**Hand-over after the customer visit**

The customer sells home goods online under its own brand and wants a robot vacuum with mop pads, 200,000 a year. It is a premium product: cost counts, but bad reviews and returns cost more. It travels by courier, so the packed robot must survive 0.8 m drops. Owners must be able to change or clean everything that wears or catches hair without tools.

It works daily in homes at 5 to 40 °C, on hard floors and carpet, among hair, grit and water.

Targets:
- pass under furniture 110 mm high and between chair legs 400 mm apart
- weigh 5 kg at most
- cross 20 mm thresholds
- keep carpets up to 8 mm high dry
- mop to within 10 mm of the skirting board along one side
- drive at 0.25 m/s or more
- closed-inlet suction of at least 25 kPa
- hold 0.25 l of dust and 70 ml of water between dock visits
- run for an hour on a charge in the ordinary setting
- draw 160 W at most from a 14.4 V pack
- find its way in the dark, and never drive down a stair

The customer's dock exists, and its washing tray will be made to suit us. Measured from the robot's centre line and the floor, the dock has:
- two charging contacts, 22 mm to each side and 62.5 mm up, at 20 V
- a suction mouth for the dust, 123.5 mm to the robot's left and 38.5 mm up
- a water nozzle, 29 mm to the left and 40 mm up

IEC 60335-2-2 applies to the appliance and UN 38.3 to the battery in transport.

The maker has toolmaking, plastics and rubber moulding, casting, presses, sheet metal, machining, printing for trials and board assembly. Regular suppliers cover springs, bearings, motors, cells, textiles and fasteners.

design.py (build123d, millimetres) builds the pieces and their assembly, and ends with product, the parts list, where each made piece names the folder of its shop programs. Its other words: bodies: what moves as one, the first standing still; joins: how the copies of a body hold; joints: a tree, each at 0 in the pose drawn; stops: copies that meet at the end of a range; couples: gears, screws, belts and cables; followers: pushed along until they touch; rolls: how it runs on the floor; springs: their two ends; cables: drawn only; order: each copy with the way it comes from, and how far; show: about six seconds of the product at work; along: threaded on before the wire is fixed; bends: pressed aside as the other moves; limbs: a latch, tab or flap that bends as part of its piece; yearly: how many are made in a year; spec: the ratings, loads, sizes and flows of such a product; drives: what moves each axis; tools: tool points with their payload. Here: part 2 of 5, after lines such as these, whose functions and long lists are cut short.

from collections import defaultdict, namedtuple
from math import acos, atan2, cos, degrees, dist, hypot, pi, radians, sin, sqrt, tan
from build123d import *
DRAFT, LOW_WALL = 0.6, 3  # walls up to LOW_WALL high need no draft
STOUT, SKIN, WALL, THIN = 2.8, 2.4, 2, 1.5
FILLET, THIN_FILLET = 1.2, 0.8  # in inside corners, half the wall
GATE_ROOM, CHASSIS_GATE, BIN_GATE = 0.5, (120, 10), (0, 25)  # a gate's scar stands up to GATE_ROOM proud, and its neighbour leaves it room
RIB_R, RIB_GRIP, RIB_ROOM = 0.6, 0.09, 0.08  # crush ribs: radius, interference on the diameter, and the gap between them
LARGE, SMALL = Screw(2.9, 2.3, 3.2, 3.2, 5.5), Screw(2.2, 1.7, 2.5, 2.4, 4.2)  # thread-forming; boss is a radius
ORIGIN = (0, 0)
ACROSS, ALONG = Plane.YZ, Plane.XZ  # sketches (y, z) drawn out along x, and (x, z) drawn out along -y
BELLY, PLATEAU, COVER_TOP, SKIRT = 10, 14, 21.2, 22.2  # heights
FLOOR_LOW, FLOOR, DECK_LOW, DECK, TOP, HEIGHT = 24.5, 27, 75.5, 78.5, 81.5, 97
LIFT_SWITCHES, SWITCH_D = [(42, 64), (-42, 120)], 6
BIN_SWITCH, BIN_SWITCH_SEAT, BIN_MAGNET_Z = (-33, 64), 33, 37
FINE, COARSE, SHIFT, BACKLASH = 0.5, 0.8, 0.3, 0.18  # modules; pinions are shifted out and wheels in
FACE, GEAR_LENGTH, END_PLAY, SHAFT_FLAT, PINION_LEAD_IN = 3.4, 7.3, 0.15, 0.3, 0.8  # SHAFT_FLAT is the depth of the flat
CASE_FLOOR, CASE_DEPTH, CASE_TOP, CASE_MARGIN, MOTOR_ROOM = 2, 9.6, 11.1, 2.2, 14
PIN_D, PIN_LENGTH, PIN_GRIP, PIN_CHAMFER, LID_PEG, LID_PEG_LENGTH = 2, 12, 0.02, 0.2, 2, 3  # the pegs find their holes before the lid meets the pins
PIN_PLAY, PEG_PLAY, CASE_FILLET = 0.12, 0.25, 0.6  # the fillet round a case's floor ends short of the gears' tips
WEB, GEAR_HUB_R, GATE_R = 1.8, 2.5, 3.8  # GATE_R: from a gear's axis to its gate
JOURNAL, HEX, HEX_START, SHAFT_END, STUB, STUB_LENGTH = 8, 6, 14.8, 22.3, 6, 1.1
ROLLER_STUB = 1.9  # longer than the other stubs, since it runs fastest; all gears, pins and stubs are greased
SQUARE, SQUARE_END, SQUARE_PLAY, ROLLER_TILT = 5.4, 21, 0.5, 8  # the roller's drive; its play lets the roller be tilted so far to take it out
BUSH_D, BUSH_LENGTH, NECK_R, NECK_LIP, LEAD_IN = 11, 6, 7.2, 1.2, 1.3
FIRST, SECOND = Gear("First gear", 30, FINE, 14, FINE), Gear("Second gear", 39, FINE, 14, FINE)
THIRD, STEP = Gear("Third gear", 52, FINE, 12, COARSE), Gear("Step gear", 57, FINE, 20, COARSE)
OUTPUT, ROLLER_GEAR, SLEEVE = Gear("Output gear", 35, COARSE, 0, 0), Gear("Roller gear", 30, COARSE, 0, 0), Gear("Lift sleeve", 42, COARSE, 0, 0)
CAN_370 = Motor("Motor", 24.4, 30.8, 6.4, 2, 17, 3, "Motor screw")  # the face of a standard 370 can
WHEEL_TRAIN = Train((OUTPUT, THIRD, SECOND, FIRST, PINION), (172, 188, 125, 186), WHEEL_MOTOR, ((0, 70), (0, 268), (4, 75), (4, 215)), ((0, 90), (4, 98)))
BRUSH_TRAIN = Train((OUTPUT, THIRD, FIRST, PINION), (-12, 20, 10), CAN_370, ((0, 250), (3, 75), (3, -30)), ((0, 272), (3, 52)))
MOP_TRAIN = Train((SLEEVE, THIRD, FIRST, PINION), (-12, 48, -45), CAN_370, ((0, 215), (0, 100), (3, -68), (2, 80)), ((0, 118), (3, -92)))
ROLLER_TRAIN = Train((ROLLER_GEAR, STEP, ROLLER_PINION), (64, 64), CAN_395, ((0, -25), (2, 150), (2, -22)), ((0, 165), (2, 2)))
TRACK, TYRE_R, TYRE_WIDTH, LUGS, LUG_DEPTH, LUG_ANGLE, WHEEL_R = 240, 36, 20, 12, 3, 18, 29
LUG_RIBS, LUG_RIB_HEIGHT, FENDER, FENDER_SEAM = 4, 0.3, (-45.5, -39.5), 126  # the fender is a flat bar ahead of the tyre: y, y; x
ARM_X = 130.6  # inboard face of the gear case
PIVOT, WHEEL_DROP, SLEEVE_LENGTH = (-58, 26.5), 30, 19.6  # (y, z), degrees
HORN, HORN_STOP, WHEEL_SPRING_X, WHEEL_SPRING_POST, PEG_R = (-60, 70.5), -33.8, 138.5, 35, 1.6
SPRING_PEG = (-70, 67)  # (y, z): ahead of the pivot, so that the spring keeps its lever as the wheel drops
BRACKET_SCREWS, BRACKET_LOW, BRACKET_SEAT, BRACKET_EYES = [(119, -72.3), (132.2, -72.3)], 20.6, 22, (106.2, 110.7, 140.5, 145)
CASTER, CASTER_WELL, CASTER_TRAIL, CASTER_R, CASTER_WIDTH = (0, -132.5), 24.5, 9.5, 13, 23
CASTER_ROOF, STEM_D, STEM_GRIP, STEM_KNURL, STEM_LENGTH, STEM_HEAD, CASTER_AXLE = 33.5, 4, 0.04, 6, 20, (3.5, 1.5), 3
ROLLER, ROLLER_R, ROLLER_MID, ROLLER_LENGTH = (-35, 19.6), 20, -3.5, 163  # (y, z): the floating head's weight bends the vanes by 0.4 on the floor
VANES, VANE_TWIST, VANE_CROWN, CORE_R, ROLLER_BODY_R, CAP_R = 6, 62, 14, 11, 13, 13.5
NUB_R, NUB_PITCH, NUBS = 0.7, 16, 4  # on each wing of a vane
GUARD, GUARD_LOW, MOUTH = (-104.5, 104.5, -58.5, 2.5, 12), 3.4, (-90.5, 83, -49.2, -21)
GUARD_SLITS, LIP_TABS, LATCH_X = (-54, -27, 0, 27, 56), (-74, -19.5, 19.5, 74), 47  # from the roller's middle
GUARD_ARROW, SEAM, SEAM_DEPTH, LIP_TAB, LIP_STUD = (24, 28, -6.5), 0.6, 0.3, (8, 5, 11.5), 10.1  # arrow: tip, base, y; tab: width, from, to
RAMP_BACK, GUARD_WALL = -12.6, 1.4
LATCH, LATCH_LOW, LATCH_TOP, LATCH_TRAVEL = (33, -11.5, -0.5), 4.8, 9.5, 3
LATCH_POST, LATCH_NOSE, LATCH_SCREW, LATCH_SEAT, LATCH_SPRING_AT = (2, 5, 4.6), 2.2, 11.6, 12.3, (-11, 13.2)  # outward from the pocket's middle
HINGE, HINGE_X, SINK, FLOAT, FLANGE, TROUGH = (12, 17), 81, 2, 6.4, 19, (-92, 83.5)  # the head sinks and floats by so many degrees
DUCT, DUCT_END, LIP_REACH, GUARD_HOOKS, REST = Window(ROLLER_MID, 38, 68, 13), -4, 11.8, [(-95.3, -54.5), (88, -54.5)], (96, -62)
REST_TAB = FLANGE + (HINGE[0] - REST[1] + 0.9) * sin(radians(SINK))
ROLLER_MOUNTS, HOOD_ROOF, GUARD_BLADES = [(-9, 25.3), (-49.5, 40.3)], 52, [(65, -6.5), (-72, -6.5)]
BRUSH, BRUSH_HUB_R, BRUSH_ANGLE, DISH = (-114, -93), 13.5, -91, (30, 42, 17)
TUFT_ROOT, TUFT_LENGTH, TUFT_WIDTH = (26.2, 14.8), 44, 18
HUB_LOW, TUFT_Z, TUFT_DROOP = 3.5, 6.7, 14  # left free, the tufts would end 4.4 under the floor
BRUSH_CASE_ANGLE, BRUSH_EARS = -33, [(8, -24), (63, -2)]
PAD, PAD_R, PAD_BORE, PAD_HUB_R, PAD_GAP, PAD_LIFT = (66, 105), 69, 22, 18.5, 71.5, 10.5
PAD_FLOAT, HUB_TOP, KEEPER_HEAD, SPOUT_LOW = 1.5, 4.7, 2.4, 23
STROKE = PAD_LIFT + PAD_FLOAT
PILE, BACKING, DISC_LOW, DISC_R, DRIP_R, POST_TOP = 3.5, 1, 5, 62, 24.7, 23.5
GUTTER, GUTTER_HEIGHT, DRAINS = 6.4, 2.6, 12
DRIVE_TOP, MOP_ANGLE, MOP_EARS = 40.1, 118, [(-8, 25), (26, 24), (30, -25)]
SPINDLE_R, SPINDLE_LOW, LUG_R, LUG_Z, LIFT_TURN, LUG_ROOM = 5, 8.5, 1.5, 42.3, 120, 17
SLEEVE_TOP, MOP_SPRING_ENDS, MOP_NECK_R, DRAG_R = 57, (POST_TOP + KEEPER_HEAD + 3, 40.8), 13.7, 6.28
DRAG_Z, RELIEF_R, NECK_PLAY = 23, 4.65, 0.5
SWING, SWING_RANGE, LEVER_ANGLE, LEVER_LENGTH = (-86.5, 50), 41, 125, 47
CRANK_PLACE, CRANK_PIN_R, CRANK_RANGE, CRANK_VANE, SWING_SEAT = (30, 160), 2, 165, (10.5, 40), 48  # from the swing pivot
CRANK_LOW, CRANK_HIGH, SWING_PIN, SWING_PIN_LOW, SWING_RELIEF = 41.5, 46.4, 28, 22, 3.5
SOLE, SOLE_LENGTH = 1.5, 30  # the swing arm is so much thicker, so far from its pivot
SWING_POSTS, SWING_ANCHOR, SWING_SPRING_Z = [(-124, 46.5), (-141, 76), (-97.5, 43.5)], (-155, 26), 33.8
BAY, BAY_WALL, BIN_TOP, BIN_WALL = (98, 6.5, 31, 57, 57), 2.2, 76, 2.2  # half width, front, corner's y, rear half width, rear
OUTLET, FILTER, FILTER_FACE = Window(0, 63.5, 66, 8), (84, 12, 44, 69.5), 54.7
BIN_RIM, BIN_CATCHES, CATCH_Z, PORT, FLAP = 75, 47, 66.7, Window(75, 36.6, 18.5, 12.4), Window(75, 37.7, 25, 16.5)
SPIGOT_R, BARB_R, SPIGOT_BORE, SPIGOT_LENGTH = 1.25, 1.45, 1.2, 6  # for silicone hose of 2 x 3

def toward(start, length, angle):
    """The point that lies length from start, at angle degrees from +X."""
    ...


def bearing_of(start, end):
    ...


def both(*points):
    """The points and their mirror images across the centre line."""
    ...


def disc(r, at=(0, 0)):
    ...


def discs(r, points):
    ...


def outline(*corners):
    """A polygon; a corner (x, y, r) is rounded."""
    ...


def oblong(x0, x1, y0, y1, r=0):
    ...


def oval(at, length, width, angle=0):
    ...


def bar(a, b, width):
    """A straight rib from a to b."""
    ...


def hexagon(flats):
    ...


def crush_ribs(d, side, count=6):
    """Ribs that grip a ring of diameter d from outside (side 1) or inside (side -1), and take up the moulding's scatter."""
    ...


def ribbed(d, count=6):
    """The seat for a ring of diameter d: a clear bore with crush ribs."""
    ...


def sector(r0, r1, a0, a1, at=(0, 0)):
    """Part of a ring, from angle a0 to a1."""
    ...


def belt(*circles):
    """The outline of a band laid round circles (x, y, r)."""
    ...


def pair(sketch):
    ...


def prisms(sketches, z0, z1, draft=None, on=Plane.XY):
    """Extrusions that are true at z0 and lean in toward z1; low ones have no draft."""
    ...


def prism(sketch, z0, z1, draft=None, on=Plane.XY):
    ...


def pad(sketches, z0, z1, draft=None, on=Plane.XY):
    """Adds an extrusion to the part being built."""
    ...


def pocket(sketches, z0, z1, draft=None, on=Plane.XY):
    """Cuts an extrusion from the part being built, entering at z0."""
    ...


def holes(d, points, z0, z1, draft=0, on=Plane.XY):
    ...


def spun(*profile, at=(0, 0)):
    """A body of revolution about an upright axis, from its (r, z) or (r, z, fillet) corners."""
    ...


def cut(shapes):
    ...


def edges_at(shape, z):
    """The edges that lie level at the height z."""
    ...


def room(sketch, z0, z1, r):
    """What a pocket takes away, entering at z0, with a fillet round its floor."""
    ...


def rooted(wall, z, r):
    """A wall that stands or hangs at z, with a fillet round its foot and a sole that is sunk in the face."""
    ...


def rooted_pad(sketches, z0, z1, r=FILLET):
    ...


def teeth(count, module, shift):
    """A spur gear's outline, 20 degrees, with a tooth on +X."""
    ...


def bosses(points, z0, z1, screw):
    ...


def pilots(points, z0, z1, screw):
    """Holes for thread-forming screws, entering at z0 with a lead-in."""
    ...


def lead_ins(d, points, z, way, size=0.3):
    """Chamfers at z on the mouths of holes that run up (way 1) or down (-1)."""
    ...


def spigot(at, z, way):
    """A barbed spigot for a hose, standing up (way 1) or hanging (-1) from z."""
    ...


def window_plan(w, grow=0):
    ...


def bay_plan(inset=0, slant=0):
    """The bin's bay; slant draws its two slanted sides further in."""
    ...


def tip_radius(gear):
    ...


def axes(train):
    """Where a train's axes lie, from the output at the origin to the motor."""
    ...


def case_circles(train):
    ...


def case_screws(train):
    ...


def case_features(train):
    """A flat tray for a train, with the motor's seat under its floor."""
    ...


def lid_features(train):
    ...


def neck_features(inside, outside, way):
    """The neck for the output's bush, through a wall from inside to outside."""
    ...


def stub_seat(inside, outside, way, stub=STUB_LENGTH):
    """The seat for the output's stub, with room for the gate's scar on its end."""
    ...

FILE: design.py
def compound_gear(gear):
    hollow = gear.pinion * gear.pinion_module / 2 - 2.5
    with BuildPart() as p:
        pad(teeth(gear.wheel, gear.module, -SHIFT), 0, FACE, 0)
        pad(teeth(gear.pinion, gear.pinion_module, SHIFT), FACE, GEAR_LENGTH, 0)
        pocket(disc(tip_radius(gear) - 2.8) - disc(GEAR_HUB_R), 0, FACE - WEB)
        if hollow > 4:
            pocket(disc(hollow) - disc(GEAR_HUB_R), FACE - WEB, GEAR_LENGTH - WEB)
        holes(PIN_D + PIN_PLAY, [ORIGIN], 0, GEAR_LENGTH)
        for z, way in ((0, 1), (GEAR_LENGTH, -1)):
            lead_ins(PIN_D + PIN_PLAY, [ORIGIN], z, way)
    return p.part


def make_first_gear():
    return compound_gear(FIRST)


def make_second_gear():
    return compound_gear(SECOND)


def make_third_gear():
    return compound_gear(THIRD)


def make_step_gear():
    return compound_gear(STEP)


def gear_pin_profile():
    r = PIN_D / 2
    return [(0, 0), (r - PIN_CHAMFER, 0), (r, PIN_CHAMFER), (r, PIN_LENGTH - PIN_CHAMFER), (r - PIN_CHAMFER, PIN_LENGTH), (0, PIN_LENGTH)]


def make_gear_pin():
    """Its knurled foot is pressed flush into the case's floor, and the lid holds its top."""
    return spun(*gear_pin_profile())


def output_features(gear, stub=STUB_LENGTH):
    """The last gear, with its hollow shaft."""
    pad(teeth(gear.wheel, gear.module, -SHIFT), 0, FACE, 0)
    pocket(disc(tip_radius(gear) - 4) - disc(4.7), 0, FACE - 2.2)
    pad(disc(STUB / 2), 0, -stub)
    pad(disc(4.7), FACE, GEAR_LENGTH)
    pad(disc(JOURNAL / 2 - 0.04), GEAR_LENGTH, HEX_START, DRAFT)
    holes(3.6, [ORIGIN], -stub, HEX_START - 0.5, None)


def make_output_gear():
    with BuildPart() as p:
        output_features(OUTPUT)
        pad(hexagon(HEX), HEX_START, SHAFT_END, DRAFT)
        pilots([ORIGIN], SHAFT_END, HEX_START - 0.5, SMALL)
    return p.part


def square(side):
    return oblong(-side / 2, side / 2, -side / 2, side / 2)


def make_roller_gear():
    """Its square bears in the roller's socket over a length of 3.4."""
    with BuildPart() as p:
        output_features(ROLLER_GEAR, ROLLER_STUB)
        pad(square(SQUARE), HEX_START, SQUARE_END - 0.7)
        pad(square(SQUARE - 0.12), SQUARE_END - 0.7, SQUARE_END, 30)
    return p.part


# ---------------------------------------------------------------- wheels; an arm is drawn about its axle, X rearward and Y up
def on_arm(point):
    return (point[0], point[1] - TYRE_R)


def horn_plan():
    """The lever from which the wheel's spring pulls; its tip is the dropped arm's stop."""
    motor = axes(WHEEL_TRAIN)[-1]
    return belt((*on_arm(HORN), 3.4), (*on_arm(SPRING_PEG), PEG_R + 1), (*toward(motor, 9, 110), 7)) - disc(MOTOR_ROOM - 1, motor)


def fender_plan(inset):
    (front, rear), low, wall = FENDER, FLOOR_LOW + inset, 2.6 - 2 * inset
    corners = [(front + inset, low), (rear - inset, low), (rear - inset, low + wall), (front + inset + wall, low + wall), (front + inset + wall, 40), (front + inset, 40)]
    return outline(*map(on_arm, corners))


def make_left_wheel_case():
    motor, pivot, peg = axes(WHEEL_TRAIN)[-1], on_arm(PIVOT), on_arm(SPRING_PEG)
    with BuildPart() as p:
        pad(fender_plan(0), CASE_DEPTH, FENDER_SEAM - ARM_X)
        pad(fender_plan(0.45), FENDER_SEAM - ARM_X, -SLEEVE_LENGTH)
        case_features(WHEEL_TRAIN)
        neck_features(CASE_FLOOR, 0, -1)
        pad(disc(MOTOR_ROOM - 0.2, motor), 0, -SLEEVE_LENGTH, DRAFT)
        cut(room(disc(CAN_370.d / 2 + 0.25, motor), -SLEEVE_LENGTH, 0, THIN_FILLET))
        pad(disc(4, pivot), CASE_DEPTH, -SLEEVE_LENGTH)
        pad(bar(toward(pivot, 2, bearing_of(pivot, motor)), toward(motor, MOTOR_ROOM - 1, bearing_of(motor, pivot)), 3), CASE_DEPTH, -SLEEVE_LENGTH)
        holes(4.45, [pivot], CASE_DEPTH, -2, None)  # the pin is pressed into the land between these reliefs
        holes(3.96, [pivot], -2, -6.8)
        holes(4.45, [pivot], -SLEEVE_LENGTH, -6.8, None)
        pad(horn_plan(), 3, 0)
        pad(disc(PEG_R, peg), 3, CASE_TOP + 0.4)
    return p.part


def make_left_wheel_lid():
    with BuildPart() as p:
        lid_features(WHEEL_TRAIN)
        stub_seat(CASE_DEPTH, CASE_TOP, 1)
    return p.part


def make_right_wheel_case():
    return mirror(make_left_wheel_case(), Plane.XY)


def make_right_wheel_lid():
    return mirror(make_left_wheel_lid(), Plane.XY)


def wheel_hub_ends():
    """The hub's two ends, from the tyre's middle outward."""
    shaft = ARM_X + CASE_DEPTH - END_PLAY - TRACK / 2
    return shaft - SHAFT_END, shaft - HEX_START


def make_wheel():
    half, (tip, mouth) = TYRE_WIDTH / 2, wheel_hub_ends()
    with BuildPart() as p:
        add(spun((0, tip - 1.8), (5.6, tip - 1.8), (5.8, -half + 2), (WHEEL_R - 2.2, -half + 2), (WHEEL_R - 2, -half), (WHEEL_R - 0.15, -half), (WHEEL_R, 0), (WHEEL_R - 0.15, half),
                 (WHEEL_R - 1.9, half), (WHEEL_R - 2.2, -half + 4, FILLET), (7.7, -half + 4, FILLET), (7.5, tip + 0.2), (5.3, tip + 0.2), (5.2, mouth), (0, mouth)))
        pad([bar(toward(ORIGIN, 7, a), toward(ORIGIN, WHEEL_R - 1.5, a), 1.4) for a in range(0, 360, 45)], -half + 4, 0)
        pocket(hexagon(HEX + 0.15), mouth, tip, DRAFT)
        holes(SMALL.clear, [ORIGIN], tip, -half)
    return p.part


def make_tyre():
    half, base, pitch, rib = TYRE_WIDTH / 2, TYRE_R - LUG_DEPTH, 360 / LUGS, LUG_ANGLE / (2 * LUG_RIBS - 1)
    grooves = [sector(TYRE_R - LUG_RIB_HEIGHT, TYRE_R + 1, k * rib - LUG_ANGLE / 2, (k + 1) * rib - LUG_ANGLE / 2) for k in range(1, 2 * LUG_RIBS - 1, 2)]
    lug = sector(base - 1, TYRE_R, -LUG_ANGLE / 2, LUG_ANGLE / 2) - grooves
    with BuildPart() as p:
        add(spun((WHEEL_R, 0), (WHEEL_R - 0.15, half), (base - 0.15, half), (base, 0), (base - 0.15, -half), (WHEEL_R - 0.15, -half)))
        for edge in (half, -half):  # the gaps run straight across, so that a threshold's edge can enter them
            add([prism(lug, 0, edge, 1).rotate(Axis.Z, k * pitch + 2.5) for k in range(LUGS)])
    return p.part


def make_pivot_bracket():
    """A fork under the chassis for the wheel arm's pin; drawn about the pin, in the middle between its eyes."""
    middle = sum(BRACKET_EYES) / 4
    low, top = BRACKET_LOW - PIVOT[1], FLOOR_LOW - PIVOT[1]
    screws = [(x - middle, y - PIVOT[0]) for x, y in BRACKET_SCREWS]
    inner, outer = BRACKET_EYES[2] - middle, BRACKET_EYES[3] - middle
    with BuildPart() as p:
        pad(outline((-outer, 4), (-outer, -11), (-11, -18.5, 3), (11, -18.5, 3), (outer, -11), (outer, 4), (inner, 4), (inner, -7, 1.5), (-inner, -7, 1.5), (-inner, 4)), low, top)
        pad(pair(oblong(inner, outer, -4, 4)), top, 3.9)
        holes(4.2, [ORIGIN], -outer - 1, outer + 1, on=ACROSS)
        holes(LARGE.clear, screws, low, top)
        holes(LARGE.head + 0.3, screws, low, BRACKET_SEAT - PIVOT[1])
    return p.part


# ---------------------------------------------------------------- caster; its body is drawn about the swivel, on the floor
def make_caster_body():
    top, roof, centre, half = CASTER_ROOF - 2.5, 2 * CASTER_R + 1, (0, -1.3), CASTER_WIDTH / 2 + 0.7
    nose = CASTER_TRAIL - CASTER_R - 0.7
    fork = lambda g: disc(38 + g, (0, nose + 38)) & oblong(-half - g, half + g, -10, 40)
    dome = lambda g: spun((0, 7 + g), (20.3 - g, 7 + g, 11 - g), (20.7 - g, top + g), (0, top + g), at=centre)
    axle_rib = [(half + 1.8, CASTER_TRAIL - 5), (half + 1.8, CASTER_TRAIL - 3.3, THIN_FILLET), (20, CASTER_TRAIL - 3.3), (20, CASTER_TRAIL + 3.3)]
    inside, fork_walls = dome(1.8), prism(fork(1.8), 6, CASTER_ROOF)
    hollow = (inside - fork_walls).solid()
    hollow = hollow.fillet(THIN_FILLET, [edge for edge in new_edges(inside, fork_walls, combined=hollow) if edge.center().Z < top])
    with BuildPart() as p:
        add(dome(0))
        cut(hollow - prism(outline(*axle_rib, *[(-x, *rest) for x, *rest in axle_rib[::-1]]), 6, CASTER_ROOF))
        cut(inside & prism(disc(CASTER_WELL), roof + 2, CASTER_ROOF, 0))
        cut(room(fork(0), 6, roof, THIN_FILLET))
        rooted_pad(disc(4.2), roof + 2, CASTER_ROOF - 0.05, THIN_FILLET)
        holes(STEM_D - STEM_GRIP, [ORIGIN], roof, CASTER_ROOF)
        # the axle snaps into two slots
        pocket(oblong(-15.2, 15.2, CASTER_TRAIL - 1.25, CASTER_TRAIL + 1.25), 6, CASTER_R, 0)
        holes(CASTER_AXLE, [(CASTER_TRAIL, CASTER_R)], -15.2, 15.2, on=ACROSS)
    return p.part


def make_caster_roller():
    half = CASTER_WIDTH / 2
    with BuildPart() as p:
        with BuildSketch(Plane.XZ):
            with BuildLine():
                for way in (1, -1):
                    TangentArc((CASTER_R, 0), (CASTER_R - 1.8, way * half), tangent=(0, way))
                    Polyline((CASTER_R - 1.8, way * half), (9.4, way * half), (9.8 - 0.8, way * 1), (3.6, way * 1), (3.4, way * half), (1.72, way * half), (1.58, way * 1), (1.58, 0))
            make_face()
        revolve(axis=Axis.Z)
    return p.part


def make_stem():
    """The headed pin on which the caster swivels; its tip is knurled."""
    r, (head_r, head) = STEM_D / 2, STEM_HEAD
    return spun((0, head), (head_r, head, 0.4), (head_r, 0), (r, 0), (r, -STEM_LENGTH + 0.6), (r - 0.3, -STEM_LENGTH), (0, -STEM_LENGTH))


# ---------------------------------------------------------------- side brush
def make_brush_case():
    with BuildPart() as p:
        case_features(BRUSH_TRAIN)
        stub_seat(CASE_FLOOR, 0, -1)
    return p.part


def ear_features(train, ears):
    """Lugs by which a lid is screwed to the chassis."""
    nearest = lambda at: min(case_circles(train), key=lambda c: dist(c[:2], at) - c[2])
    pad([belt((*at, 3.6), (*nearest(at)[:2], 8)) for at in ears], CASE_DEPTH, CASE_TOP)
    pad(discs(3, ears), CASE_DEPTH, CASE_DEPTH - WALL)
    holes(LARGE.clear, ears, CASE_DEPTH - WALL, CASE_TOP)


def make_brush_lid():
    with BuildPart() as p:
        ear_features(BRUSH_TRAIN, BRUSH_EARS)
        lid_features(BRUSH_TRAIN)
        neck_features(CASE_DEPTH, CASE_TOP, 1)
        end = CASE_DEPTH + BUSH_LENGTH + NECK_LIP
        holes(BUSH_D + 0.6, [ORIGIN], end, end + END_PLAY - GATE_ROOM)  # room for the scar of the hub's gate
    return p.part


def tuft_places():
    return [Rot(0, 0, turn) * Pos(*TUFT_ROOT, TUFT_Z) * Rot(0, TUFT_DROOP, 0) for turn in (0, 120, 240)]


def bristles(bend):
    """A flat fan of nylon bristles, drawn as seven bundles from its root; its tip is bent up by bend."""
    bundles, root, split = 7, 2.3, 14
    edge = lambda x, k: (x, (root + (TUFT_WIDTH / 2 - root) * max(x - 6, 0) / (TUFT_LENGTH - 6)) * (2 * k / bundles - 1))
    corners = [(-6, -root), (6, -root)]
    for k in range(bundles):
        corners += [edge(TUFT_LENGTH, k + 0.07 * (k > 0)), edge(TUFT_LENGTH, k + 1 - 0.07 * (k < bundles - 1))] + [edge(split, k + 1)] * (k < bundles - 1)
    with BuildPart() as p:
        with BuildSketch(ALONG):
            with BuildLine():
                for z in (-0.5, 0.5):
                    Line((-6, z), (1, z))
                    TangentArc((1, z), (TUFT_LENGTH, z + bend), tangent=(1, 0)) if bend else Line((1, z), (TUFT_LENGTH, z))
                for x, z in ((-6, 0), (TUFT_LENGTH, bend)):
                    Line((x, z - 0.5), (x, z + 0.5))
            make_face()
        extrude(amount=TUFT_WIDTH, both=True)
        add(prism(outline(*corners, (6, root), (-6, root)), -1, bend + 1, 0), mode=Mode.INTERSECT)
    return p.part


def make_bristle_tuft():
    """Drawn as the floor bends it."""
    droop = radians(TUFT_DROOP)
    return bristles((TUFT_LENGTH * sin(droop) - TUFT_Z) / cos(droop) + 0.5)


def make_brush_hub():
    mouth = DRIVE_TOP - CASE_FLOOR - END_PLAY - HEX_START
    seat, (x, y) = mouth - SHAFT_END + HEX_START, TUFT_ROOT
    arm = outline((1, y - 5.5), (x - 9, y - 2.9), (x, y - 3.3), (x, y + 3.3), (x - 9, y + 2.2), (1, y - 1.6))
    arms = [arm.rotate(Axis.Z, turn) for turn in (0, 120, 240)]
    with BuildPart() as p:
        with BuildSketch(Plane.XZ):
            with BuildLine():
                Line((0, HUB_LOW), (4.5, HUB_LOW))
                TangentArc((4.5, HUB_LOW), (BRUSH_HUB_R, TUFT_Z), tangent=(1, 0))
                Polyline((BRUSH_HUB_R, TUFT_Z), (BRUSH_HUB_R - 0.2, DISH[2] + 2), (11.3, DISH[2] + 2), (11, HUB_LOW + 4.6), (5.9, HUB_LOW + 4.6), (5.6, mouth), (0, mouth), (0, HUB_LOW))
            make_face()
        revolve(axis=Axis.Z)
        pad([a - disc(11.4) for a in arms], TUFT_Z, TUFT_Z + 2.6)
        pad([a - disc(BRUSH_HUB_R - 1) for a in arms], TUFT_Z, TUFT_Z - 1.5)
        pocket(hexagon(HEX - 0.1), mouth, seat, DRAFT)
        holes(7.3, [ORIGIN], seat, seat - 0.8)  # snaps over the washer on the shaft's end
        holes(4.6, [ORIGIN], seat - 0.8, HUB_LOW + 3.3, None)
        cut([bristles(0).moved(place) for place in tuft_places()])
    return p.part


# ---------------------------------------------------------------- roller, its housing and its guard
def roller_mounts():
    return [(y - ROLLER[0], z - ROLLER[1]) for y, z in ROLLER_MOUNTS]


def roller_ears():
    tray = belt(*[(x, y, r - 1) for x, y, r in case_circles(ROLLER_TRAIN)])
    return [belt((*at, 2.8), (*axes(ROLLER_TRAIN)[1], 10)) - tray for at in roller_mounts()]


def make_roller_case():
    with BuildPart() as p:
        case_features(ROLLER_TRAIN)
        neck_features(CASE_FLOOR, 0, -1)
        pad(roller_ears(), CASE_FLOOR, 0)
        holes(SMALL.clear, roller_mounts(), 0, CASE_FLOOR)
    return p.part


def make_roller_lid():
    with BuildPart() as p:
        lid_features(ROLLER_TRAIN)
        stub_seat(CASE_DEPTH, CASE_TOP, 1, ROLLER_STUB)
    return p.part


def trough(r, x0, x1, low):
    """The roller's chamber: a half cylinder on drafted walls."""
    y, z = ROLLER
    with BuildPart() as p:
        with BuildSketch(ACROSS.offset(x0)):
            with BuildLine():
                ThreePointArc((y + r, z), (y, z + r), (y - r, z))
                Polyline((y - r, z), (y - r - 0.1, low), (y + r + 0.1, low), (y + r, z))
            make_face()
        extrude(amount=x1 - x0, dir=(1, 0, 0))
        add(prism(oblong(x0, x1, y - 2 * r, y + 2 * r), HINGE[1], z + 2 * r) + prism(oblong(x0, x1, y - 2 * r, y + 2 * r), HINGE[1], low - 1, 0), mode=Mode.INTERSECT)
    return p.part


def chamber():
    hollow = trough(ROLLER_R + 1, TROUGH[0] + 1.8, TROUGH[1] - 1.8, HINGE[1] - 2)
    return hollow.fillet(THIN_FILLET, hollow.edges().filter_by(lambda edge: edge.geom_type != GeomType.LINE))


def duct_plan(grow=0):
    return oval((DUCT.x, DUCT.z), DUCT.width + 2 * grow, DUCT.height + 2 * grow)


def cap_notches():
    """Where the roller's two caps pass the housing's end walls."""
    low, (y, z), (x0, x1) = HINGE[1] - 1, ROLLER, TROUGH
    notch = lambda r: disc(r, ROLLER) + outline((y - r, z), (y - r - 0.1, low), (y + r + 0.1, low), (y + r, z))
    return [prism(notch(7.4), x0 - 3, x0 + 3, 0, ACROSS), prism(notch(CAP_R + 0.7), x1 - 3, x1 + 0.5, 0, ACROSS)]


def latch_frames():
    """Each latch's pocket, with X pointing outward."""
    return [Location((ROLLER_MID + hand * LATCH_X, (LATCH[1] + LATCH[2]) / 2), turn) for hand, turn in ((1, 0), (-1, 180))]


def at_latches(sketch):
    return [sketch.moved(frame) for frame in latch_frames()]


def make_roller_housing():
    rim, y, (x0, x1), (post0, post1, post_width) = HINGE[1], ROLLER[0], TROUGH, LATCH_POST
    with BuildPart() as p:
        add(trough(ROLLER_R + 2.8, x0, x1, rim))
        # flange, lugs for the guard's hooks with the tabs that sink onto the cover, and hinge arms
        pad(outline((y + ROLLER_R + 2, rim), (GUARD[3] - 1, rim), (GUARD[3] - 1, FLANGE - 0.12), (y + ROLLER_R + 2, FLANGE + 0.03)), x0, x1, 0, ACROSS)
        pad([oblong(-100, x0 + 1, -57, GUARD[3] - 1, 1), oblong(x1 - 3, REST[0] + 1.7, -57, -50.6, 1)], rim, FLANGE)
        pad(pair(oblong(x1 - 6, REST[0] + 1.7, GUARD[2] + 0.5, -56.2)), rim, REST_TAB + 2.4)
        pad(pair(oblong(REST[0] - 1.6, REST[0] + 1.6, REST[1] - 1.5, -57)), REST_TAB, REST_TAB + 2.4)
        pad(pair(oblong(HINGE_X - 4.4, HINGE_X - 0.2, y + ROLLER_R + 2, HINGE[0] + 3)), rim, FLANGE + 1.5)
        for side in (1, -1):
            pad(disc(2, HINGE), side * (HINGE_X - 4), side * (HINGE_X + 6), 0, ACROSS)
        pad([oblong(x1 - 9, x1, my - 2.2, my + 2.2) for my, _ in ROLLER_MOUNTS[:1]], rim, ROLLER_MOUNTS[0][1] + 2.5)
        pad([oblong(x1 - 9, x1 - 0.18, my - 2.2, my + 2.2) for my, _ in ROLLER_MOUNTS[1:]], 34, ROLLER_MOUNTS[1][1] + 2.5)
        pad(duct_plan(1.8), -y, -DUCT_END, None, ALONG)
        cut(chamber())
        pocket(duct_plan(), -DUCT_END, -y - 2, None, ALONG)
        cut(cap_notches())
        holes(SMALL.pilot, ROLLER_MOUNTS, x1 + 1, x1 - 7.2, on=ACROSS)
        pocket([oblong(hx - 2.7, hx + 2.7, hy - 0.02, hy + 2.2) for hx, hy in GUARD_HOOKS], rim, FLANGE)
        pocket([oblong(bx - 1.1, bx + 1.1, by - 3, by + 3) for bx, by in GUARD_BLADES], rim, FLANGE + 0.5)
        pocket(at_latches(oblong(post0 - LATCH_TRAVEL - 1.8, post1 + 0.2, -post_width / 2 - 0.4, post_width / 2 + 0.4)), rim, FLANGE + 0.5)
    return p.part


def make_bellows():
    """A rubber cuff on the duct, with a lip that the bin bends by 0.5, and by 2 more as the roller floats; drawn along its axis from the duct's end."""
    plan = lambda grow: oval(ORIGIN, DUCT.width + 2 * grow, DUCT.height + 2 * grow)
    with BuildPart() as p:
        pad(plan(2.6), -4, 3, 0)
        pad(plan(2.6), 3, LIP_REACH, -11)
        pocket(plan(1.4), -4, 0, 0)
        pocket(plan(0.2), 0, 1)
        pocket(plan(1.4), 1, 3)
        pocket(plan(1.4), 3, LIP_REACH, -11)
    return p.part


def make_roller_core():
    with BuildPart() as p:
        pad(disc(CORE_R) - disc(CORE_R - WALL), -ROLLER_LENGTH / 2, ROLLER_LENGTH / 2, 0)
    return p.part


def make_roller_sleeve():
    """Rubber on the core: vanes in a V that lead dirt to the middle."""
    half, crown = ROLLER_LENGTH / 2, VANE_CROWN / 2
    blade = outline((ROLLER_BODY_R - 1, -1.3), (ROLLER_R, -0.5), (ROLLER_R, 0.5), (ROLLER_BODY_R - 1, 1.3)).face()
    wings = [Solid.extrude_linear_with_rotation(blade.moved(Pos(0, 0, way * crown)), (0, 0, way * crown), (0, 0, way * (half - crown)), way * VANE_TWIST) for way in (1, -1)]
    nub = lambda z: Solid.make_cone(NUB_R * 1.4, NUB_R * 0.7, 1.4).moved(Rot(0, 0, VANE_TWIST * (abs(z) - crown) / (half - crown)) * Pos(ROLLER_R - 1.6, 0, z) * Rot(-90, 0, 0))
    vane = prism(blade, -crown, crown, 0).fuse(*wings)
    with BuildPart() as p:
        pad(disc(ROLLER_BODY_R) - disc(CORE_R), -half, half, 0)
        with PolarLocations(0, VANES, start_angle=34):
            add(vane)
            add([nub(way * k * NUB_PITCH) for way in (1, -1) for k in range(1, NUBS + 1)])
    return p.part


def make_drive_plug():
    """Glued into the core; drawn from the core's end outward."""
    socket = TROUGH[1] + CASE_DEPTH - END_PLAY - SQUARE_END - ROLLER_MID - ROLLER_LENGTH / 2 - 0.8
    bore, face, cup = CORE_R - WALL - 0.02, -1.2, 3.2  # a longer cup would strike the gear case as the roller is tilted out
    with BuildPart() as p:
        add(spun((0, face), (7.6, face), (8.2, 1.5), (CAP_R - 1.6, 1.5), (CAP_R - 1.5, cup), (CAP_R - 0.05, cup), (CAP_R, 0), (bore, 0), (bore - 0.1, -10), (7.4, -10), (7.2, face - 1.6),
                 (5.6, face - 1.6), (5.5, socket - 1.5), (0, socket - 1.5)))
        pocket(square(SQUARE + SQUARE_PLAY), face, socket, DRAFT)
        pocket(square(SQUARE + SQUARE_PLAY + 0.6), face, face - 0.9, 22)
    return p.part


def make_idle_plug():
    bore = CORE_R - WALL - 0.02
    with BuildPart() as p:
        add(spun((0, 7.2), (2.2, 7.2), (2.5 - RIB_ROOM, 6.8), (2.5 - RIB_ROOM, 2.2), (3.3, 2.2), (3.3, 1.5), (CAP_R, 1.5), (CAP_R, 0), (bore, 0),
                 (bore - 0.1, -10), (7.4, -10), (7.2, -0.5, THIN_FILLET), (1, -0.5), (0.9, 4.5), (0, 4.5)))
        pad(crush_ribs(5, -1), 2.2, 6.4, 0)  # bearing 685
    return p.part


def make_idle_cap():
    """Holds the idle end's bearing and lies in the housing's notch; drawn from the core's end outward."""
    with BuildPart() as p:
        add(spun((0, 2.8), (5.6, 2.8), (5.9, 2), (CAP_R, 2), (CAP_R, 4.1), (8, 4.95), (7.3, 4.95), (7.25, 8.8), (0, 8.8)))
        pocket(ribbed(11), 2.8, 7.2, 0)  # bearing 685
        holes(9.6, [ORIGIN], 7.2, 7.7)
    return p.part


def guard_form(inset, blend=0):
    x0, x1, y0, y1, r = GUARD
    plan = oblong(x0 + inset, x1 - inset, y0 + inset, y1 - inset, r - inset)
    knee = BELLY + inset * 0.4
    with BuildPart() as p:
        pad(plan, knee, HINGE[1] + inset, -DRAFT)
        pad(plan, knee, GUARD_LOW + inset, 42)
        if blend:
            fillet(edges_at(p.part, knee) + edges_at(p.part, GUARD_LOW + inset), blend)
        pocket([oblong(x - LATCH[0] / 2 - inset, x + LATCH[0] / 2 + inset, LATCH[1] - inset, LATCH[2] + inset * 2.5, 1 + inset) for x in (ROLLER_MID - LATCH_X, ROLLER_MID + LATCH_X)], 0, LATCH_TOP + inset)
    return p.part


def hook_notches():
    """Through these the mould's slide reaches under the barbs of the guard's two front hooks."""
    return [prism(oblong(x - 2.5, x + 2.5, GUARD[2] - 5, y), BELLY + 0.5, FLANGE + 0.7, 0) for x, y in GUARD_HOOKS]


def lip_tabs():
    return [(MOUTH[0] + MOUTH[1]) / 2 + x for x in LIP_TABS]

def ramp_cores():
    """Hollows under the guard's ramp, between the tabs of the lip that covers them."""
    ends = [MOUTH[0]] + lip_tabs() + [MOUTH[1]]
    back = RAMP_BACK - GUARD_WALL - 0.6
    side = outline((MOUTH[3], GUARD_LOW), (back, GUARD_LOW), (back - 0.1, 7.4), (MOUTH[3], 7.4)) - disc(ROLLER_R + 1 + GUARD_WALL, ROLLER)
    return [prism(side, a + 1, b - 1, 0, ACROSS) & prism(oblong(a + 1, b - 1, MOUTH[3] - 1, back + 1), GUARD_LOW, BELLY) for a, b in zip(ends, ends[1:])]


def chamber_walls():
    """The guard's share of the suction chamber: a ramp behind the mouth, and end walls that close round the idle cap and the gear case."""
    (x0, x1, _, y1), (y, z), rim, low = MOUTH, ROLLER, HINGE[1], GUARD_LOW + 1
    ramp = outline((y1, low), (RAMP_BACK, low), (RAMP_BACK - 0.15, rim), (y1, rim)) - disc(ROLLER_R + 1, ROLLER)
    wall = lambda a, b: prism(oblong(a, b, GUARD[2], RAMP_BACK), low, rim) & guard_form(GUARD_WALL / 2)
    lug, case_r = case_screws(ROLLER_TRAIN)[0], case_circles(ROLLER_TRAIN)[0][2]
    case = belt((y, z, case_r + 0.25), (y + lug[0], z + lug[1], SMALL.boss + 0.25), (y + lug[0] + 0.5, z, SMALL.boss + 0.25))
    idle, driven = wall(x0 - GUARD_WALL, x0) - prism(disc(7.35, ROLLER), x0 - 2, x0 + 1, 0, ACROSS), wall(x1, x1 + GUARD_WALL) - prism(case, x1 - 1, x1 + 2, 0, ACROSS)
    return [prism(ramp, x0 - 0.5, x1 + 0.5, 0, ACROSS), idle, driven]


def make_roller_guard():
    x0, x1, y0, y1 = MOUTH
    roof, (post0, _, post_width), (seat, z) = LATCH_TOP + GUARD_WALL, LATCH_POST, LATCH_SPRING_AT
    with BuildPart() as p:
        add(guard_form(0))
        cut(guard_form(GUARD_WALL, FILLET))
        add(chamber_walls())
        cut(ramp_cores())
        pocket(disc(case_circles(ROLLER_TRAIN)[0][2] + 0.25, ROLLER), x1 + GUARD_WALL, TROUGH[1] + CASE_TOP + 0.4, 0, ACROSS)  # clears the gear case
        # two hooks at the front, whose barbs are ramped both ways
        add([foot & guard_form(0.7) for foot in prisms([oblong(x - 2.5, x + 2.5, GUARD[2], y + 1.1) for x, y in GUARD_HOOKS], GUARD_LOW + 1, BELLY + 0.5, 0)])
        cut(hook_notches())
        for x, y in GUARD_HOOKS:
            pad(outline((y, BELLY + 0.5), (y, FLANGE), (y - 0.7, FLANGE + 0.7), (y - 0.7, FLANGE + 1), (y + 0.3, FLANGE + 2.7), (y + 1, FLANGE + 2.7), (y + 1.1, BELLY + 0.5)), x - 2.5, x + 2.5, 0, ACROSS)
        # two blades stand in slots of the housing's flange, so that the guard can't slide off its hooks
        for x, y in GUARD_BLADES:
            tip = outline((y - 4, 0), (y + 4, 0), (y + 4, FLANGE - 1.6), (y + 1.9, FLANGE + 1.5), (y - 1.9, FLANGE + 1.5), (y - 4, FLANGE - 1.6))
            add(prism(oblong(x - 0.7, x + 0.7, y - 3, y + 3), GUARD_LOW + 1, FLANGE + 2) & prism(tip, x - 1, x + 1, 0, ACROSS))
        # over each latch: rails for its washer, a cradle for its spring and the slot for its post
        pad(at_latches(oblong(LATCH_SCREW - 7, LATCH_SCREW + 4.4, -4.3, 4.3, 1)), roof, LATCH_SEAT - 0.2)
        pad(at_latches(oblong(seat - 1.4, seat + 7, -3.2, 3.2) - oblong(seat, seat + 8, -1.95, 1.95)), roof, z + 2.2)
        pocket(at_latches(oblong(post0 - LATCH_TRAVEL - 0.4, LATCH_SCREW + SMALL.boss + 0.2, -post_width / 2 - 0.25, post_width / 2 + 0.25)), LATCH_TOP, LATCH_SEAT, 0)
        pocket([oblong(*MOUTH), oblong(x0, x0 + 5.5, y0 - 5, y0), oblong(x1 - 5.5, x1, y0 - 5, y0)], 0, BELLY, 0)
        pocket([oblong(ROLLER_MID + x - 0.55, ROLLER_MID + x + 0.55, GUARD[2] + GUARD_WALL + 0.2, y0) for x in GUARD_SLITS], 0, BELLY + 1, 0)
        holes(2.2, [(x, y1 + LIP_STUD) for x in lip_tabs()], 0, GUARD_LOW + GUARD_WALL)
        # seams from the mouth's ends to the rear edge, and arrows that show which way the latches go
        tip, base, y = GUARD_ARROW
        arrows = [outline((ROLLER_MID + hand * tip, y), (ROLLER_MID + hand * base, y - 2.2), (ROLLER_MID + hand * base, y + 2.2)) for hand in (1, -1)]
        seams = [oblong(x - SEAM / 2, x + SEAM / 2, y1 + 1, GUARD[3] - 1) for x in (x0 - SEAM / 2, x1 + SEAM / 2)]
        cut([mark - guard_form(SEAM_DEPTH) for mark in prisms(arrows + seams, 0, BELLY, 0)])
    return p.part


def make_guard_lip():
    """The rubber squeegee behind the mouth, which wipes the floor; drawn from the middle of the mouth's rear edge."""
    half, (width, start, stop) = (MOUTH[1] - MOUTH[0]) / 2, LIP_TAB
    with BuildPart() as p:
        pad(outline((0, 0), (0.15, -GUARD_LOW), (1.2, -GUARD_LOW), (6.5, -1.1), (6.5, 0)), -half, half, 0, ACROSS)
        pad([oblong(x - width / 2, x + width / 2, start, stop, 0.6) for x in LIP_TABS], 0, -1.1)
        pad([oblong(x + k - 0.45, x + k + 0.45, 7, stop - 0.6) for x in LIP_TABS for k in (-3, -1, 1, 3)], -1.1, -1.3)  # ribbing
        add([spun((0, 0), (1.1, 0), (1.1, GUARD_WALL), (1.55, GUARD_WALL), (0.8, 3), (0, 3), at=(x, LIP_STUD)) for x in LIP_TABS])  # studs that are pulled through the guard
    return p.part


def make_left_latch():
    """A slider with a finger pit, drawn about its pocket's middle. Pushed inward, it draws its nose off the housing's flange."""
    outer, half, low, (x0, x1, width), z = LATCH[0] / 2 - 0.15, (LATCH[2] - LATCH[1]) / 2 - 0.25, LATCH_LOW, LATCH_POST, LATCH_SPRING_AT[1]
    inner, middle, tip = LATCH_TRAVEL - outer, LATCH_TRAVEL / 2, x1 + LATCH_NOSE
    with BuildPart() as p:
        pad(oblong(inner, outer, -half, half, 1), LATCH_TOP, low)
        pocket(oblong(middle - 6.2, middle + 6.2, 1.3 - half, half + 1), low, LATCH_TOP - 1.5)
        # post with nose and spring tongue, boss and hollow
        hook = outline((0, LATCH_TOP), (x1, LATCH_TOP), (x1 - 0.1, FLANGE), (tip, FLANGE), (tip, FLANGE + 0.6), (x1 - 0.4, FLANGE + 3.6), (0, FLANGE + 3.6))
        add(prism(hook, -width, width, 0, ALONG) & prism(oblong(x0, tip + 1, -width / 2, width / 2), LATCH_TOP, FLANGE + 4))
        pad(oblong(x0 - 1.5, x0 + 1, -0.95, 0.95), z - 0.95, z + 0.95)
        bosses([(LATCH_SCREW, 0)], LATCH_TOP, LATCH_SEAT, SMALL)
        pilots([(LATCH_SCREW, 0)], LATCH_SEAT, low + 0.9, SMALL)
        pocket(oblong(inner + 1.4, middle - 7.6, 1.4 - half, half - 1.4), LATCH_TOP, low + 1.3)
    return p.part


def make_right_latch():
    return mirror(make_left_latch(), Plane.XZ)


# ---------------------------------------------------------------- mop drives; case and lid are drawn upside down
def down(z):
    """A height over the floor, in the coordinates of an upright drive's case."""
    return DRIVE_TOP - z


def drive_frame(at, angle):
    return Plane((*at, DRIVE_TOP), x_dir=(cos(radians(angle)), sin(radians(angle)), 0), z_dir=(0, 0, -1)).location


def spots(frame, points):
    """Where points of a piece lie in plan."""
    return [tuple((frame * Pos(*p)).position)[:2] for p in points]


def brush_frame():
    return drive_frame(BRUSH, BRUSH_CASE_ANGLE)


def mop_frames():
    left, right = both(PAD)
    return drive_frame(left, MOP_ANGLE), drive_frame(right, bearing_of(right, SWING))


def make_mop_case():
    seat = SLEEVE_TOP + 2
    with BuildPart() as p:
        case_features(MOP_TRAIN)
        add(spun((0, 1), (14, 1), (14, 0), (12.7, 0, THIN_FILLET), (12.4, down(seat + 1.5)), (11.2, down(seat + 1.5)), (11.1, down(seat + 10.6)), (0, down(seat + 10.6))))
        cut(spun((0, 3), (11, 3), (10.7, down(seat)), (8.7, down(seat)), (8.6, down(seat + 9), THIN_FILLET), (0, down(seat + 9))))
        pocket(ribbed(19), down(seat), down(seat + 5), 0)  # bearing 6800
    return p.part


def mop_lid_features():
    seat, drip = down(FLOOR_LOW), (0, -DRIP_R)
    lid_features(MOP_TRAIN)
    add(spun((0, CASE_DEPTH), (MOP_NECK_R + 1, CASE_DEPTH), (MOP_NECK_R + 1, CASE_TOP), (MOP_NECK_R, CASE_TOP, THIN_FILLET), (MOP_NECK_R - 0.07, seat + 2), (7.8, seat + 2), (7.8, seat + 3.5), (0, seat + 3.5)))
    cut(spun((0, CASE_DEPTH), (12.4, CASE_DEPTH), (12.1, CASE_DEPTH + 0.8), (10.8, CASE_DEPTH + 0.8), (10.8, seat + 0.6), (7.2, seat + 0.6), (7.2, seat + 0.25), (DRAG_R, seat + 0.25), (DRAG_R, seat + 2.3),
             (5.3, seat + 2.3), (5.3, seat + 3.5), (0, seat + 3.5)))
    pocket(ribbed(24), CASE_DEPTH + 0.8, seat, 0)  # bearing 6802
    pad(belt((*drip, 3), (0, -18, 4)) - disc(18), CASE_DEPTH, CASE_TOP)
    add(spigot(drip, CASE_DEPTH, -1))
    pad(disc(1.6, drip), CASE_TOP, down(SPOUT_LOW))  # drips through the floor into the disc's gutter
    holes(SPIGOT_BORE, [drip], CASE_DEPTH - SPIGOT_LENGTH, down(SPOUT_LOW))


def make_mop_lid():
    with BuildPart() as p:
        ear_features(MOP_TRAIN, MOP_EARS)
        mop_lid_features()
    return p.part


def lever_line():
    """The swing pivot, and the lever's angle, in the arm's own coordinates."""
    right = both(PAD)[1]
    return (dist(right, SWING), 0), bearing_of(right, SWING) - LEVER_ANGLE


def make_swing_arm():
    pivot, angle = lever_line()
    tip = toward(pivot, LEVER_LENGTH, angle)
    case = belt(*[(x, y, r + 0.3) for x, y, r in case_circles(MOP_TRAIN)])
    plate = belt((*pivot, 4.3), (*tip, 2.6), (*axes(MOP_TRAIN)[-1], 13), (8, 8, 8))
    with BuildPart() as p:
        pad(plate, CASE_DEPTH, CASE_TOP)
        mop_lid_features()
        # the sole carries the pad's load from the case to the pivot, and clears the chassis's boss and the screws' heads
        sole = (plate & sector(4.7, SOLE_LENGTH, 100, 250, pivot)) - discs(SMALL.head / 2 + 0.6, case_screws(MOP_TRAIN))
        pad(sole, CASE_TOP, CASE_TOP + SOLE)
        holes(PIN_D + PIN_PLAY, axes(MOP_TRAIN)[1:-1], CASE_TOP, CASE_TOP + SOLE)
        pad(disc(4.3, pivot), CASE_DEPTH, down(SWING_SEAT - END_PLAY))
        rib = prism(bar(toward(pivot, 3, angle), toward(pivot, LEVER_LENGTH - 4, angle), 3), CASE_DEPTH, down(41))
        add(rooted(rib, CASE_DEPTH, THIN_FILLET) - prism(case, CASE_DEPTH, down(42), -DRAFT))
        pad(disc(PEG_R, tip), CASE_DEPTH, down(SWING_SPRING_Z + 3))
        holes(STEM_D + 0.12, [pivot], down(SWING_SEAT - END_PLAY), CASE_TOP)  # the arm runs on the land between two tapered mouths
        for z, way in ((down(SWING_SEAT - END_PLAY), 1), (CASE_TOP, -1)):
            holes(STEM_D + 0.7, [pivot], z, z + way * SWING_RELIEF, 5)
    return p.part


def over_ramp(plan, side, hand):
    """What lies over the floor (side -1) or over the roof (side 1) of the two helical slots in which a spindle's lugs climb."""
    lead, turn = STROKE * 360 / LIFT_TURN, LIFT_TURN + 2 * LUG_ROOM + 10
    foot = LUG_Z + side * (LUG_R * hypot(1, lead / (2 * pi * (SPINDLE_R + 0.3))) + 0.06) - lead * (LUG_ROOM + 5) / 360
    edges = [Edge.make_helix(lead, lead * turn / 360, r, (0, 0, foot)).rotate(Axis.Z, -LUG_ROOM - 5) for r in (4.5, 9.2)]
    room = Solid.extrude(Face.make_surface_from_curves(*edges), (0, 0, 25)) & prism(plan, SLEEVE_TOP + 0.5, 36, 0.8)
    return [(room if hand > 0 else room.mirror(Plane.XZ)).rotate(Axis.Z, turn) for turn in (0, 180)]


def lift_sleeve(hand):
    top = DRIVE_TOP - CASE_FLOOR - END_PLAY
    with BuildPart() as p:
        add(spun((5.3, top), (8.4, top), (8.1, SLEEVE_TOP), (5.55, SLEEVE_TOP)))
        cut(over_ramp(sector(4.7, 8.9, -LUG_ROOM - 3, LIFT_TURN + LUG_ROOM), -1, hand))
        pad(teeth(SLEEVE.wheel, COARSE, -SHIFT), top - FACE, top, 0)
        cut(room(disc(tip_radius(SLEEVE) - 4) - disc(8.4), top, top - 1.2, THIN_FILLET))
        add(spun((0, FLOOR_LOW), (7.2, FLOOR_LOW), (7.5 - RIB_ROOM, FLOOR_LOW + 0.5), (7.5 - RIB_ROOM, FLOOR_LOW + 5), (7.9, FLOOR_LOW + 5), (7.96, top - FACE, CASE_FILLET), (9, top - FACE), (9, top - WALL), (0, top - WALL)))
        pad(crush_ribs(15, -1), FLOOR_LOW + 5, FLOOR_LOW + 0.8, 0)  # bearing 6802
        cut(spun((0, FLOOR_LOW), (5.1, FLOOR_LOW), (5.3, top), (0, top)))
    return p.part


def make_left_lift_sleeve():
    return lift_sleeve(1)


def make_right_lift_sleeve():
    return lift_sleeve(-1)


def sleeve_cap(hand):
    """Carries the upper bearing; its two tongues hang in the sleeve and roof the slots."""
    top = SLEEVE_TOP
    with BuildPart() as p:
        add(spun((8.2, top - 2.2), (9.7, top - 2.2), (9.65, top + 1.5), (6.2, top + 1.5), (6.2, top + 2), (5 - RIB_ROOM, top + 2), (5 - RIB_ROOM, top + 7), (4.7, top + 7.4), (0, top + 7.4),
                 (0, top + 5.9), (3.2, top + 5.9), (3.3, top), (8.15, top)))
        pad(crush_ribs(10, -1), top + 2, top + 6.6, 0)  # bearing 6800
        add(over_ramp(sector(5.5, 8.5, -LUG_ROOM - 1.5, LIFT_TURN - 4), 1, hand))
    return p.part


def make_left_sleeve_cap():
    return sleeve_cap(1)


def make_right_sleeve_cap():
    return sleeve_cap(-1)


def make_spindle():
    """The disc's post slides in its hexagon. Above that a spring holds the magnet down on a shoulder, under a washer and a cross pin.
    While it mops, its relief turns clear of the drag ring."""
    shoulder, top = POST_TOP + KEEPER_HEAD - PAD_FLOAT, LUG_Z + 2.4
    with BuildPart() as p:
        add(spun((0, SPINDLE_LOW), (SPINDLE_R - 0.4, SPINDLE_LOW), (SPINDLE_R, SPINDLE_LOW + 0.6), (SPINDLE_R, DRAG_Z - 1.4), (RELIEF_R, DRAG_Z - 0.7),
                 (RELIEF_R, DRAG_Z + 0.7), (SPINDLE_R, DRAG_Z + 1.4), (SPINDLE_R, top), (0, top)))
        pad(disc(LUG_R, (0, LUG_Z)), -7.9, 7.9, 0, ACROSS)
        pocket(hexagon(HEX + 0.45), SPINDLE_LOW, shoulder, DRAFT)
        holes(8.4, [ORIGIN], top, shoulder, 0.25)
        holes(PIN_D + 0.05, [(0, LUG_Z)], -6, 6, on=ALONG)
    return p.part


def make_mop_disc():
    top, hub, r = DISC_LOW + SKIN, 0.8, PAD_HUB_R
    with BuildPart() as p:
        add(spun((0, hub + 0.7), (4, hub + 0.9), (4.8, hub + 2.2), (7.7, hub), (r - 0.05, hub, 0.8), (r, DISC_LOW), (DISC_R, DISC_LOW), (DISC_R - 0.1, top + 1.5), (DISC_R - 1.4, top + 1.5), (DISC_R - 1.5, top),
                 (r - 1.7, top), (r - 1.8, hub + 1.8), (8.2, hub + 1.8), (5, HUB_TOP), (0, HUB_TOP)))
        pad([disc(wall + 1.2) - disc(wall) for wall in (DRIP_R - GUTTER / 2 - 1.2, DRIP_R + GUTTER / 2)], top, top + GUTTER_HEIGHT, 1)
        pad([bar(toward(ORIGIN, DRIP_R + 4, a), toward(ORIGIN, DISC_R - 1, a), 1.2) for a in range(0, 360, 45)], top, top + 1.5)
        pad(hexagon(HEX + 0.2), HUB_TOP, POST_TOP, DRAFT)
        pilots([ORIGIN], POST_TOP, hub + 4.5, LARGE)
        # the drains lie along the gutter's outer wall, where spinning drives the water
        pocket([sector(DRIP_R - 1, DRIP_R + GUTTER / 2, (k + 0.25) * 360 / DRAINS, (k + 0.75) * 360 / DRAINS) for k in range(DRAINS)], top, DISC_LOW, 1)
    return p.part


def make_hook_tape():
    with BuildPart() as p:
        pad(disc(DISC_R - 3) - disc(DRIP_R + 5), 0, DISC_LOW - PILE - BACKING)
    return p.part


def make_pad_backing():
    with BuildPart() as p:
        pad(disc(PAD_R - 5) - disc(PAD_HUB_R + 0.3), 0, BACKING)
    return p.part


def make_pad_pile():
    """Tufted microfibre: rows of twisted loops on a ground cloth with a ragged rim."""
    pitch, step, ground, rim, bore, fringe = 3.3, 2.2, 2, PAD_R - 5.3, PAD_BORE + 0.8, 150
    scatter = lambda i, j: sin(i * 12.9 + j * 78.2)
    edge = [toward(ORIGIN, r, (k + shift) * 360 / fringe) for k in range(fringe) for r, shift in ((rim + 2.6, 0), (PAD_R - 0.8 + 0.8 * scatter(k * k, 1), 0.5 + 0.3 * scatter(k, 2)))]
    under, *faces = prism(outline(*edge) - disc(PAD_BORE), ground, PILE).faces().sort_by(Axis.Z)
    feet = []
    for row in range(-19, 20):
        y = row * pitch
        end, start = sqrt(rim ** 2 - (abs(y) + 0.3) ** 2), sqrt(max(bore ** 2 - max(abs(y) - 1.9, 0) ** 2, 0))
        for x0, x1 in ((-end, -start), (start, end)) if start else ((-end, end),):
            count = round((x1 - x0) / step)
            stitch = lambda k, side: (x0 + (x1 - x0) * (k + (0 < k < count) * (0.22 * side + 0.25 * scatter(k, row))) / count, y + 0.2 * scatter(k * row, k) - side * 0.65 * ((k + row) % 2))
            sides = [(stitch(k, side), side) for side in (-1, 1) for k in range(count + 1)[::-side]]
            foot, tip = (Wire.make_polygon([(sx, sy + side * half, z) for (sx, sy), side in sides]) for half, z in ((1.25, ground), (1.22, 0)))
            faces += Solid.make_loft([foot, tip], ruled=True).faces().sort_by(Axis.Z)[:-1]
            feet.append(foot)
    with BuildPart() as p:
        add(Solid(Shell([Face(under.outer_wire(), [*under.inner_wires(), *feet]), *faces])), clean=False)
    return p.part


def crank_layout():
    """The swing crank's axis, its radius, and its angle when the mop is stowed."""
    at = toward(SWING, *CRANK_PLACE)
    return at, CRANK_PLACE[0] * sin(radians(CRANK_PLACE[1] - LEVER_ANGLE)) - 1.5 - CRANK_PIN_R, LEVER_ANGLE - 90


def make_swing_crank():
    """A flat steel cam plate, pressed on the gearmotor's D shaft."""
    throw, (r, angle) = crank_layout()[1], CRANK_VANE
    with BuildPart() as p:
        pad(belt((0, 0, 4), (throw, 0, 3.8)) + sector(3, r + 2, 0, angle), CRANK_LOW, CRANK_HIGH, 0)
        pocket([disc(1.485) & oblong(-2, 2, -2, 0.985), disc(CRANK_PIN_R - PIN_GRIP / 2, (throw, 0))], CRANK_LOW, CRANK_HIGH, 0)
    return p.part


def swing_switches():
    """The crank's vane leaves the first as the mop is stowed, and its web leaves the second as the mop is out."""
    (at, _, angle), (r, vane) = crank_layout(), CRANK_VANE
    return [toward(at, r, angle + turn) for turn in (vane, CRANK_RANGE - 21)]


def make_swing_bracket():
    at = crank_layout()[0]
    with BuildPart() as p:
        posts = [(*post, 3.8) for post in SWING_POSTS]
        pad(belt((*at, 7), *posts[:2], *[(*s, 4.6) for s in swing_switches()]) + belt(posts[2], (*at, 7)) + belt(posts[2], (*SWING, 4.6)), SWING_SEAT, SWING_SEAT + WALL)
        holes(STEM_D + 0.05, [SWING], SWING_SEAT, SWING_SEAT + WALL)  # holds the top of the arm's pin
        lead_ins(STEM_D + 0.05, [SWING], SWING_SEAT, 1)
        holes(LARGE.clear, SWING_POSTS, SWING_SEAT, SWING_SEAT + WALL)
        holes(4.1, [at], SWING_SEAT, SWING_SEAT + WALL)
        holes(1.8, [toward(at, 4.5, a) for a in (90, 270)], SWING_SEAT, SWING_SEAT + WALL)
        holes(SWITCH_D + 0.08, swing_switches(), SWING_SEAT, SWING_SEAT + WALL)
    return p.part


# ---------------------------------------------------------------- air
def bin_form(inset):
    return prism(bay_plan(0.5 + inset, 0.9), BIN_TOP + inset, FLOOR + inset)


def bin_windows(way):
    """The bin's inlet toward the front (-1); or toward the rear (1) its outlet, its emptying port in the flap's recess, and the seat of its magnet."""
    through = lambda plans, depth: [s - bin_form(depth) for s in prisms(plans, -20, -20 - way * 70, 0, ALONG)]
    if way < 0:
        return through(duct_plan(), BIN_WALL + 0.3)
    recess = oblong(FLAP.x - 11.3, FLAP.x + 11.3, FLAP.z - FLAP.height / 2 - 0.2, FLAP.z + FLAP.height / 2 + 0.2, 2)
    return through([window_plan(OUTLET), window_plan(PORT)], BIN_WALL + 0.3) + through([recess, disc(3.05, (BIN_SWITCH[0], BIN_MAGNET_Z))], 1)


def bin_faces():
    """The bin's front and rear at its top, each with the way that it looks."""
    return (BAY[1] + 0.5, -1), (BAY[4] - 0.5, 1)


def make_dust_bin():
    back, (width, depth, low, high) = BAY[4] - 0.5 - BIN_WALL, FILTER
    front = FILTER_FACE - depth
    # the filter stands on two ledges; two rails press its foam rim on the wall round the outlet
    rail = oblong(width / 2 + 0.1, width / 2 + 2.3, front - 2.2, back + 0.5) + oblong(width / 2 - 3, width / 2 + 1, front - 2.2, front + 0.15)
    ledges = [oblong(x - 1.1, x + 1.1, front, back + 0.5) for x in (-30, 30)]
    hollow = (bin_form(BIN_WALL) - prisms(pair(rail), FLOOR + 1, high) - prisms(ledges, FLOOR + 1, low)).solid()
    # their roots are rounded; only the corners that the filter sits in stay square
    upright = hollow.edges().filter_by(lambda edge: abs((edge % 0.5).Z) > 0.9).filter_by_position(Axis.Y, back - 1, back + 1)
    roots = upright.filter_by(lambda edge: abs(edge.center().X) < width / 2 - 1 or width / 2 + 1 < abs(edge.center().X) < width / 2 + 3)
    with BuildPart() as p:
        add(bin_form(0))
        cut(hollow.fillet(THIN_FILLET, edges_at(hollow, FLOOR + BIN_WALL) + roots))
        pocket(bay_plan(), BIN_RIM, BIN_TOP)
        pad(oblong(BIN_SWITCH[0] - 4, BIN_SWITCH[0] + 3.4, back - 1.3, back + 0.5), FLOOR + 1, BIN_MAGNET_Z + 4)  # backs the magnet's seat
        cut(bin_windows(-1) + bin_windows(1))
        for y, way in bin_faces():
            barb = outline((y - way, CATCH_Z), (y + way * 0.9, CATCH_Z), (y + way * 0.9, CATCH_Z + 0.6), (y - way * 0.2, CATCH_Z + 2.6), (y - way, CATCH_Z + 2.6))
            for x in (-BIN_CATCHES, BIN_CATCHES):
                pad(barb, x - 2.5, x + 2.5, 0, ACROSS)
    return p.part


def tab_windows(y, way):
    return [prism(oblong(x - 2.7, x + 2.7, y + way * 0.1, y + way * 40), CATCH_Z - 0.02, CATCH_Z + 3, 0) for x in (-BIN_CATCHES, BIN_CATCHES)]


def make_bin_lid():
    lip, top = 0.5 + BIN_WALL + 0.15, BIN_TOP + BIN_WALL
    front, back = FILTER_FACE - FILTER[1], BAY[4] - lip
    with BuildPart() as p:
        pad(bay_plan(0.5, 0.9), BIN_TOP, top)
        pad(bay_plan(lip, 0.9), BIN_TOP, BIN_TOP - 4.6)
        pocket(bay_plan(lip + 1.2, 0.9), BIN_TOP - 4.6, BIN_TOP)
        pad(oblong(-27, 27, 14, 36, 7), BIN_TOP, BIN_TOP - 9)
        pocket([oblong(-25.4, 25.4, 15.6, 23.6, 3.9), oblong(-25.4, 25.4, 26.4, 34.4, 3.9)], top, BIN_TOP - 7.4)  # finger wells
        pad([oblong(x - 0.7, x + 0.7, front - 1, back - 0.5) for x in (-30, 30)], BIN_TOP, FILTER[3] + 0.1)  # hold the filter down
        pad([oblong(x - 0.9, x + 0.9, front - 3, front + 0.05) for x in (-30, 30)], BIN_TOP, FILTER[3] - 1.5)  # and on its seat
        # four tabs catch outside the seal; a thumbnail under its end lifts each off
        for y, way in bin_faces():
            tabs = lambda inner: [oblong(x - 4.5, x + 4.5, y + way * inner, y + way * 1.6) for x in (-BIN_CATCHES, BIN_CATCHES)]
            pad(tabs(-1), BIN_TOP, top)
            pad(tabs(0.1), BIN_TOP, CATCH_Z - 2.6)
            cut(tab_windows(y, way))
    return p.part


def make_lid_gasket():
    """Foam on the bin's rim, squeezed by a third; drawn from the middle of its sides."""
    with BuildPart() as p:
        pad((bay_plan(0.5, 0.9) - bay_plan(0.5 + BIN_WALL + 0.15, 0.9)).moved(Pos(0, -BAY[2] / 2)), 0, 1.5)
    return p.part
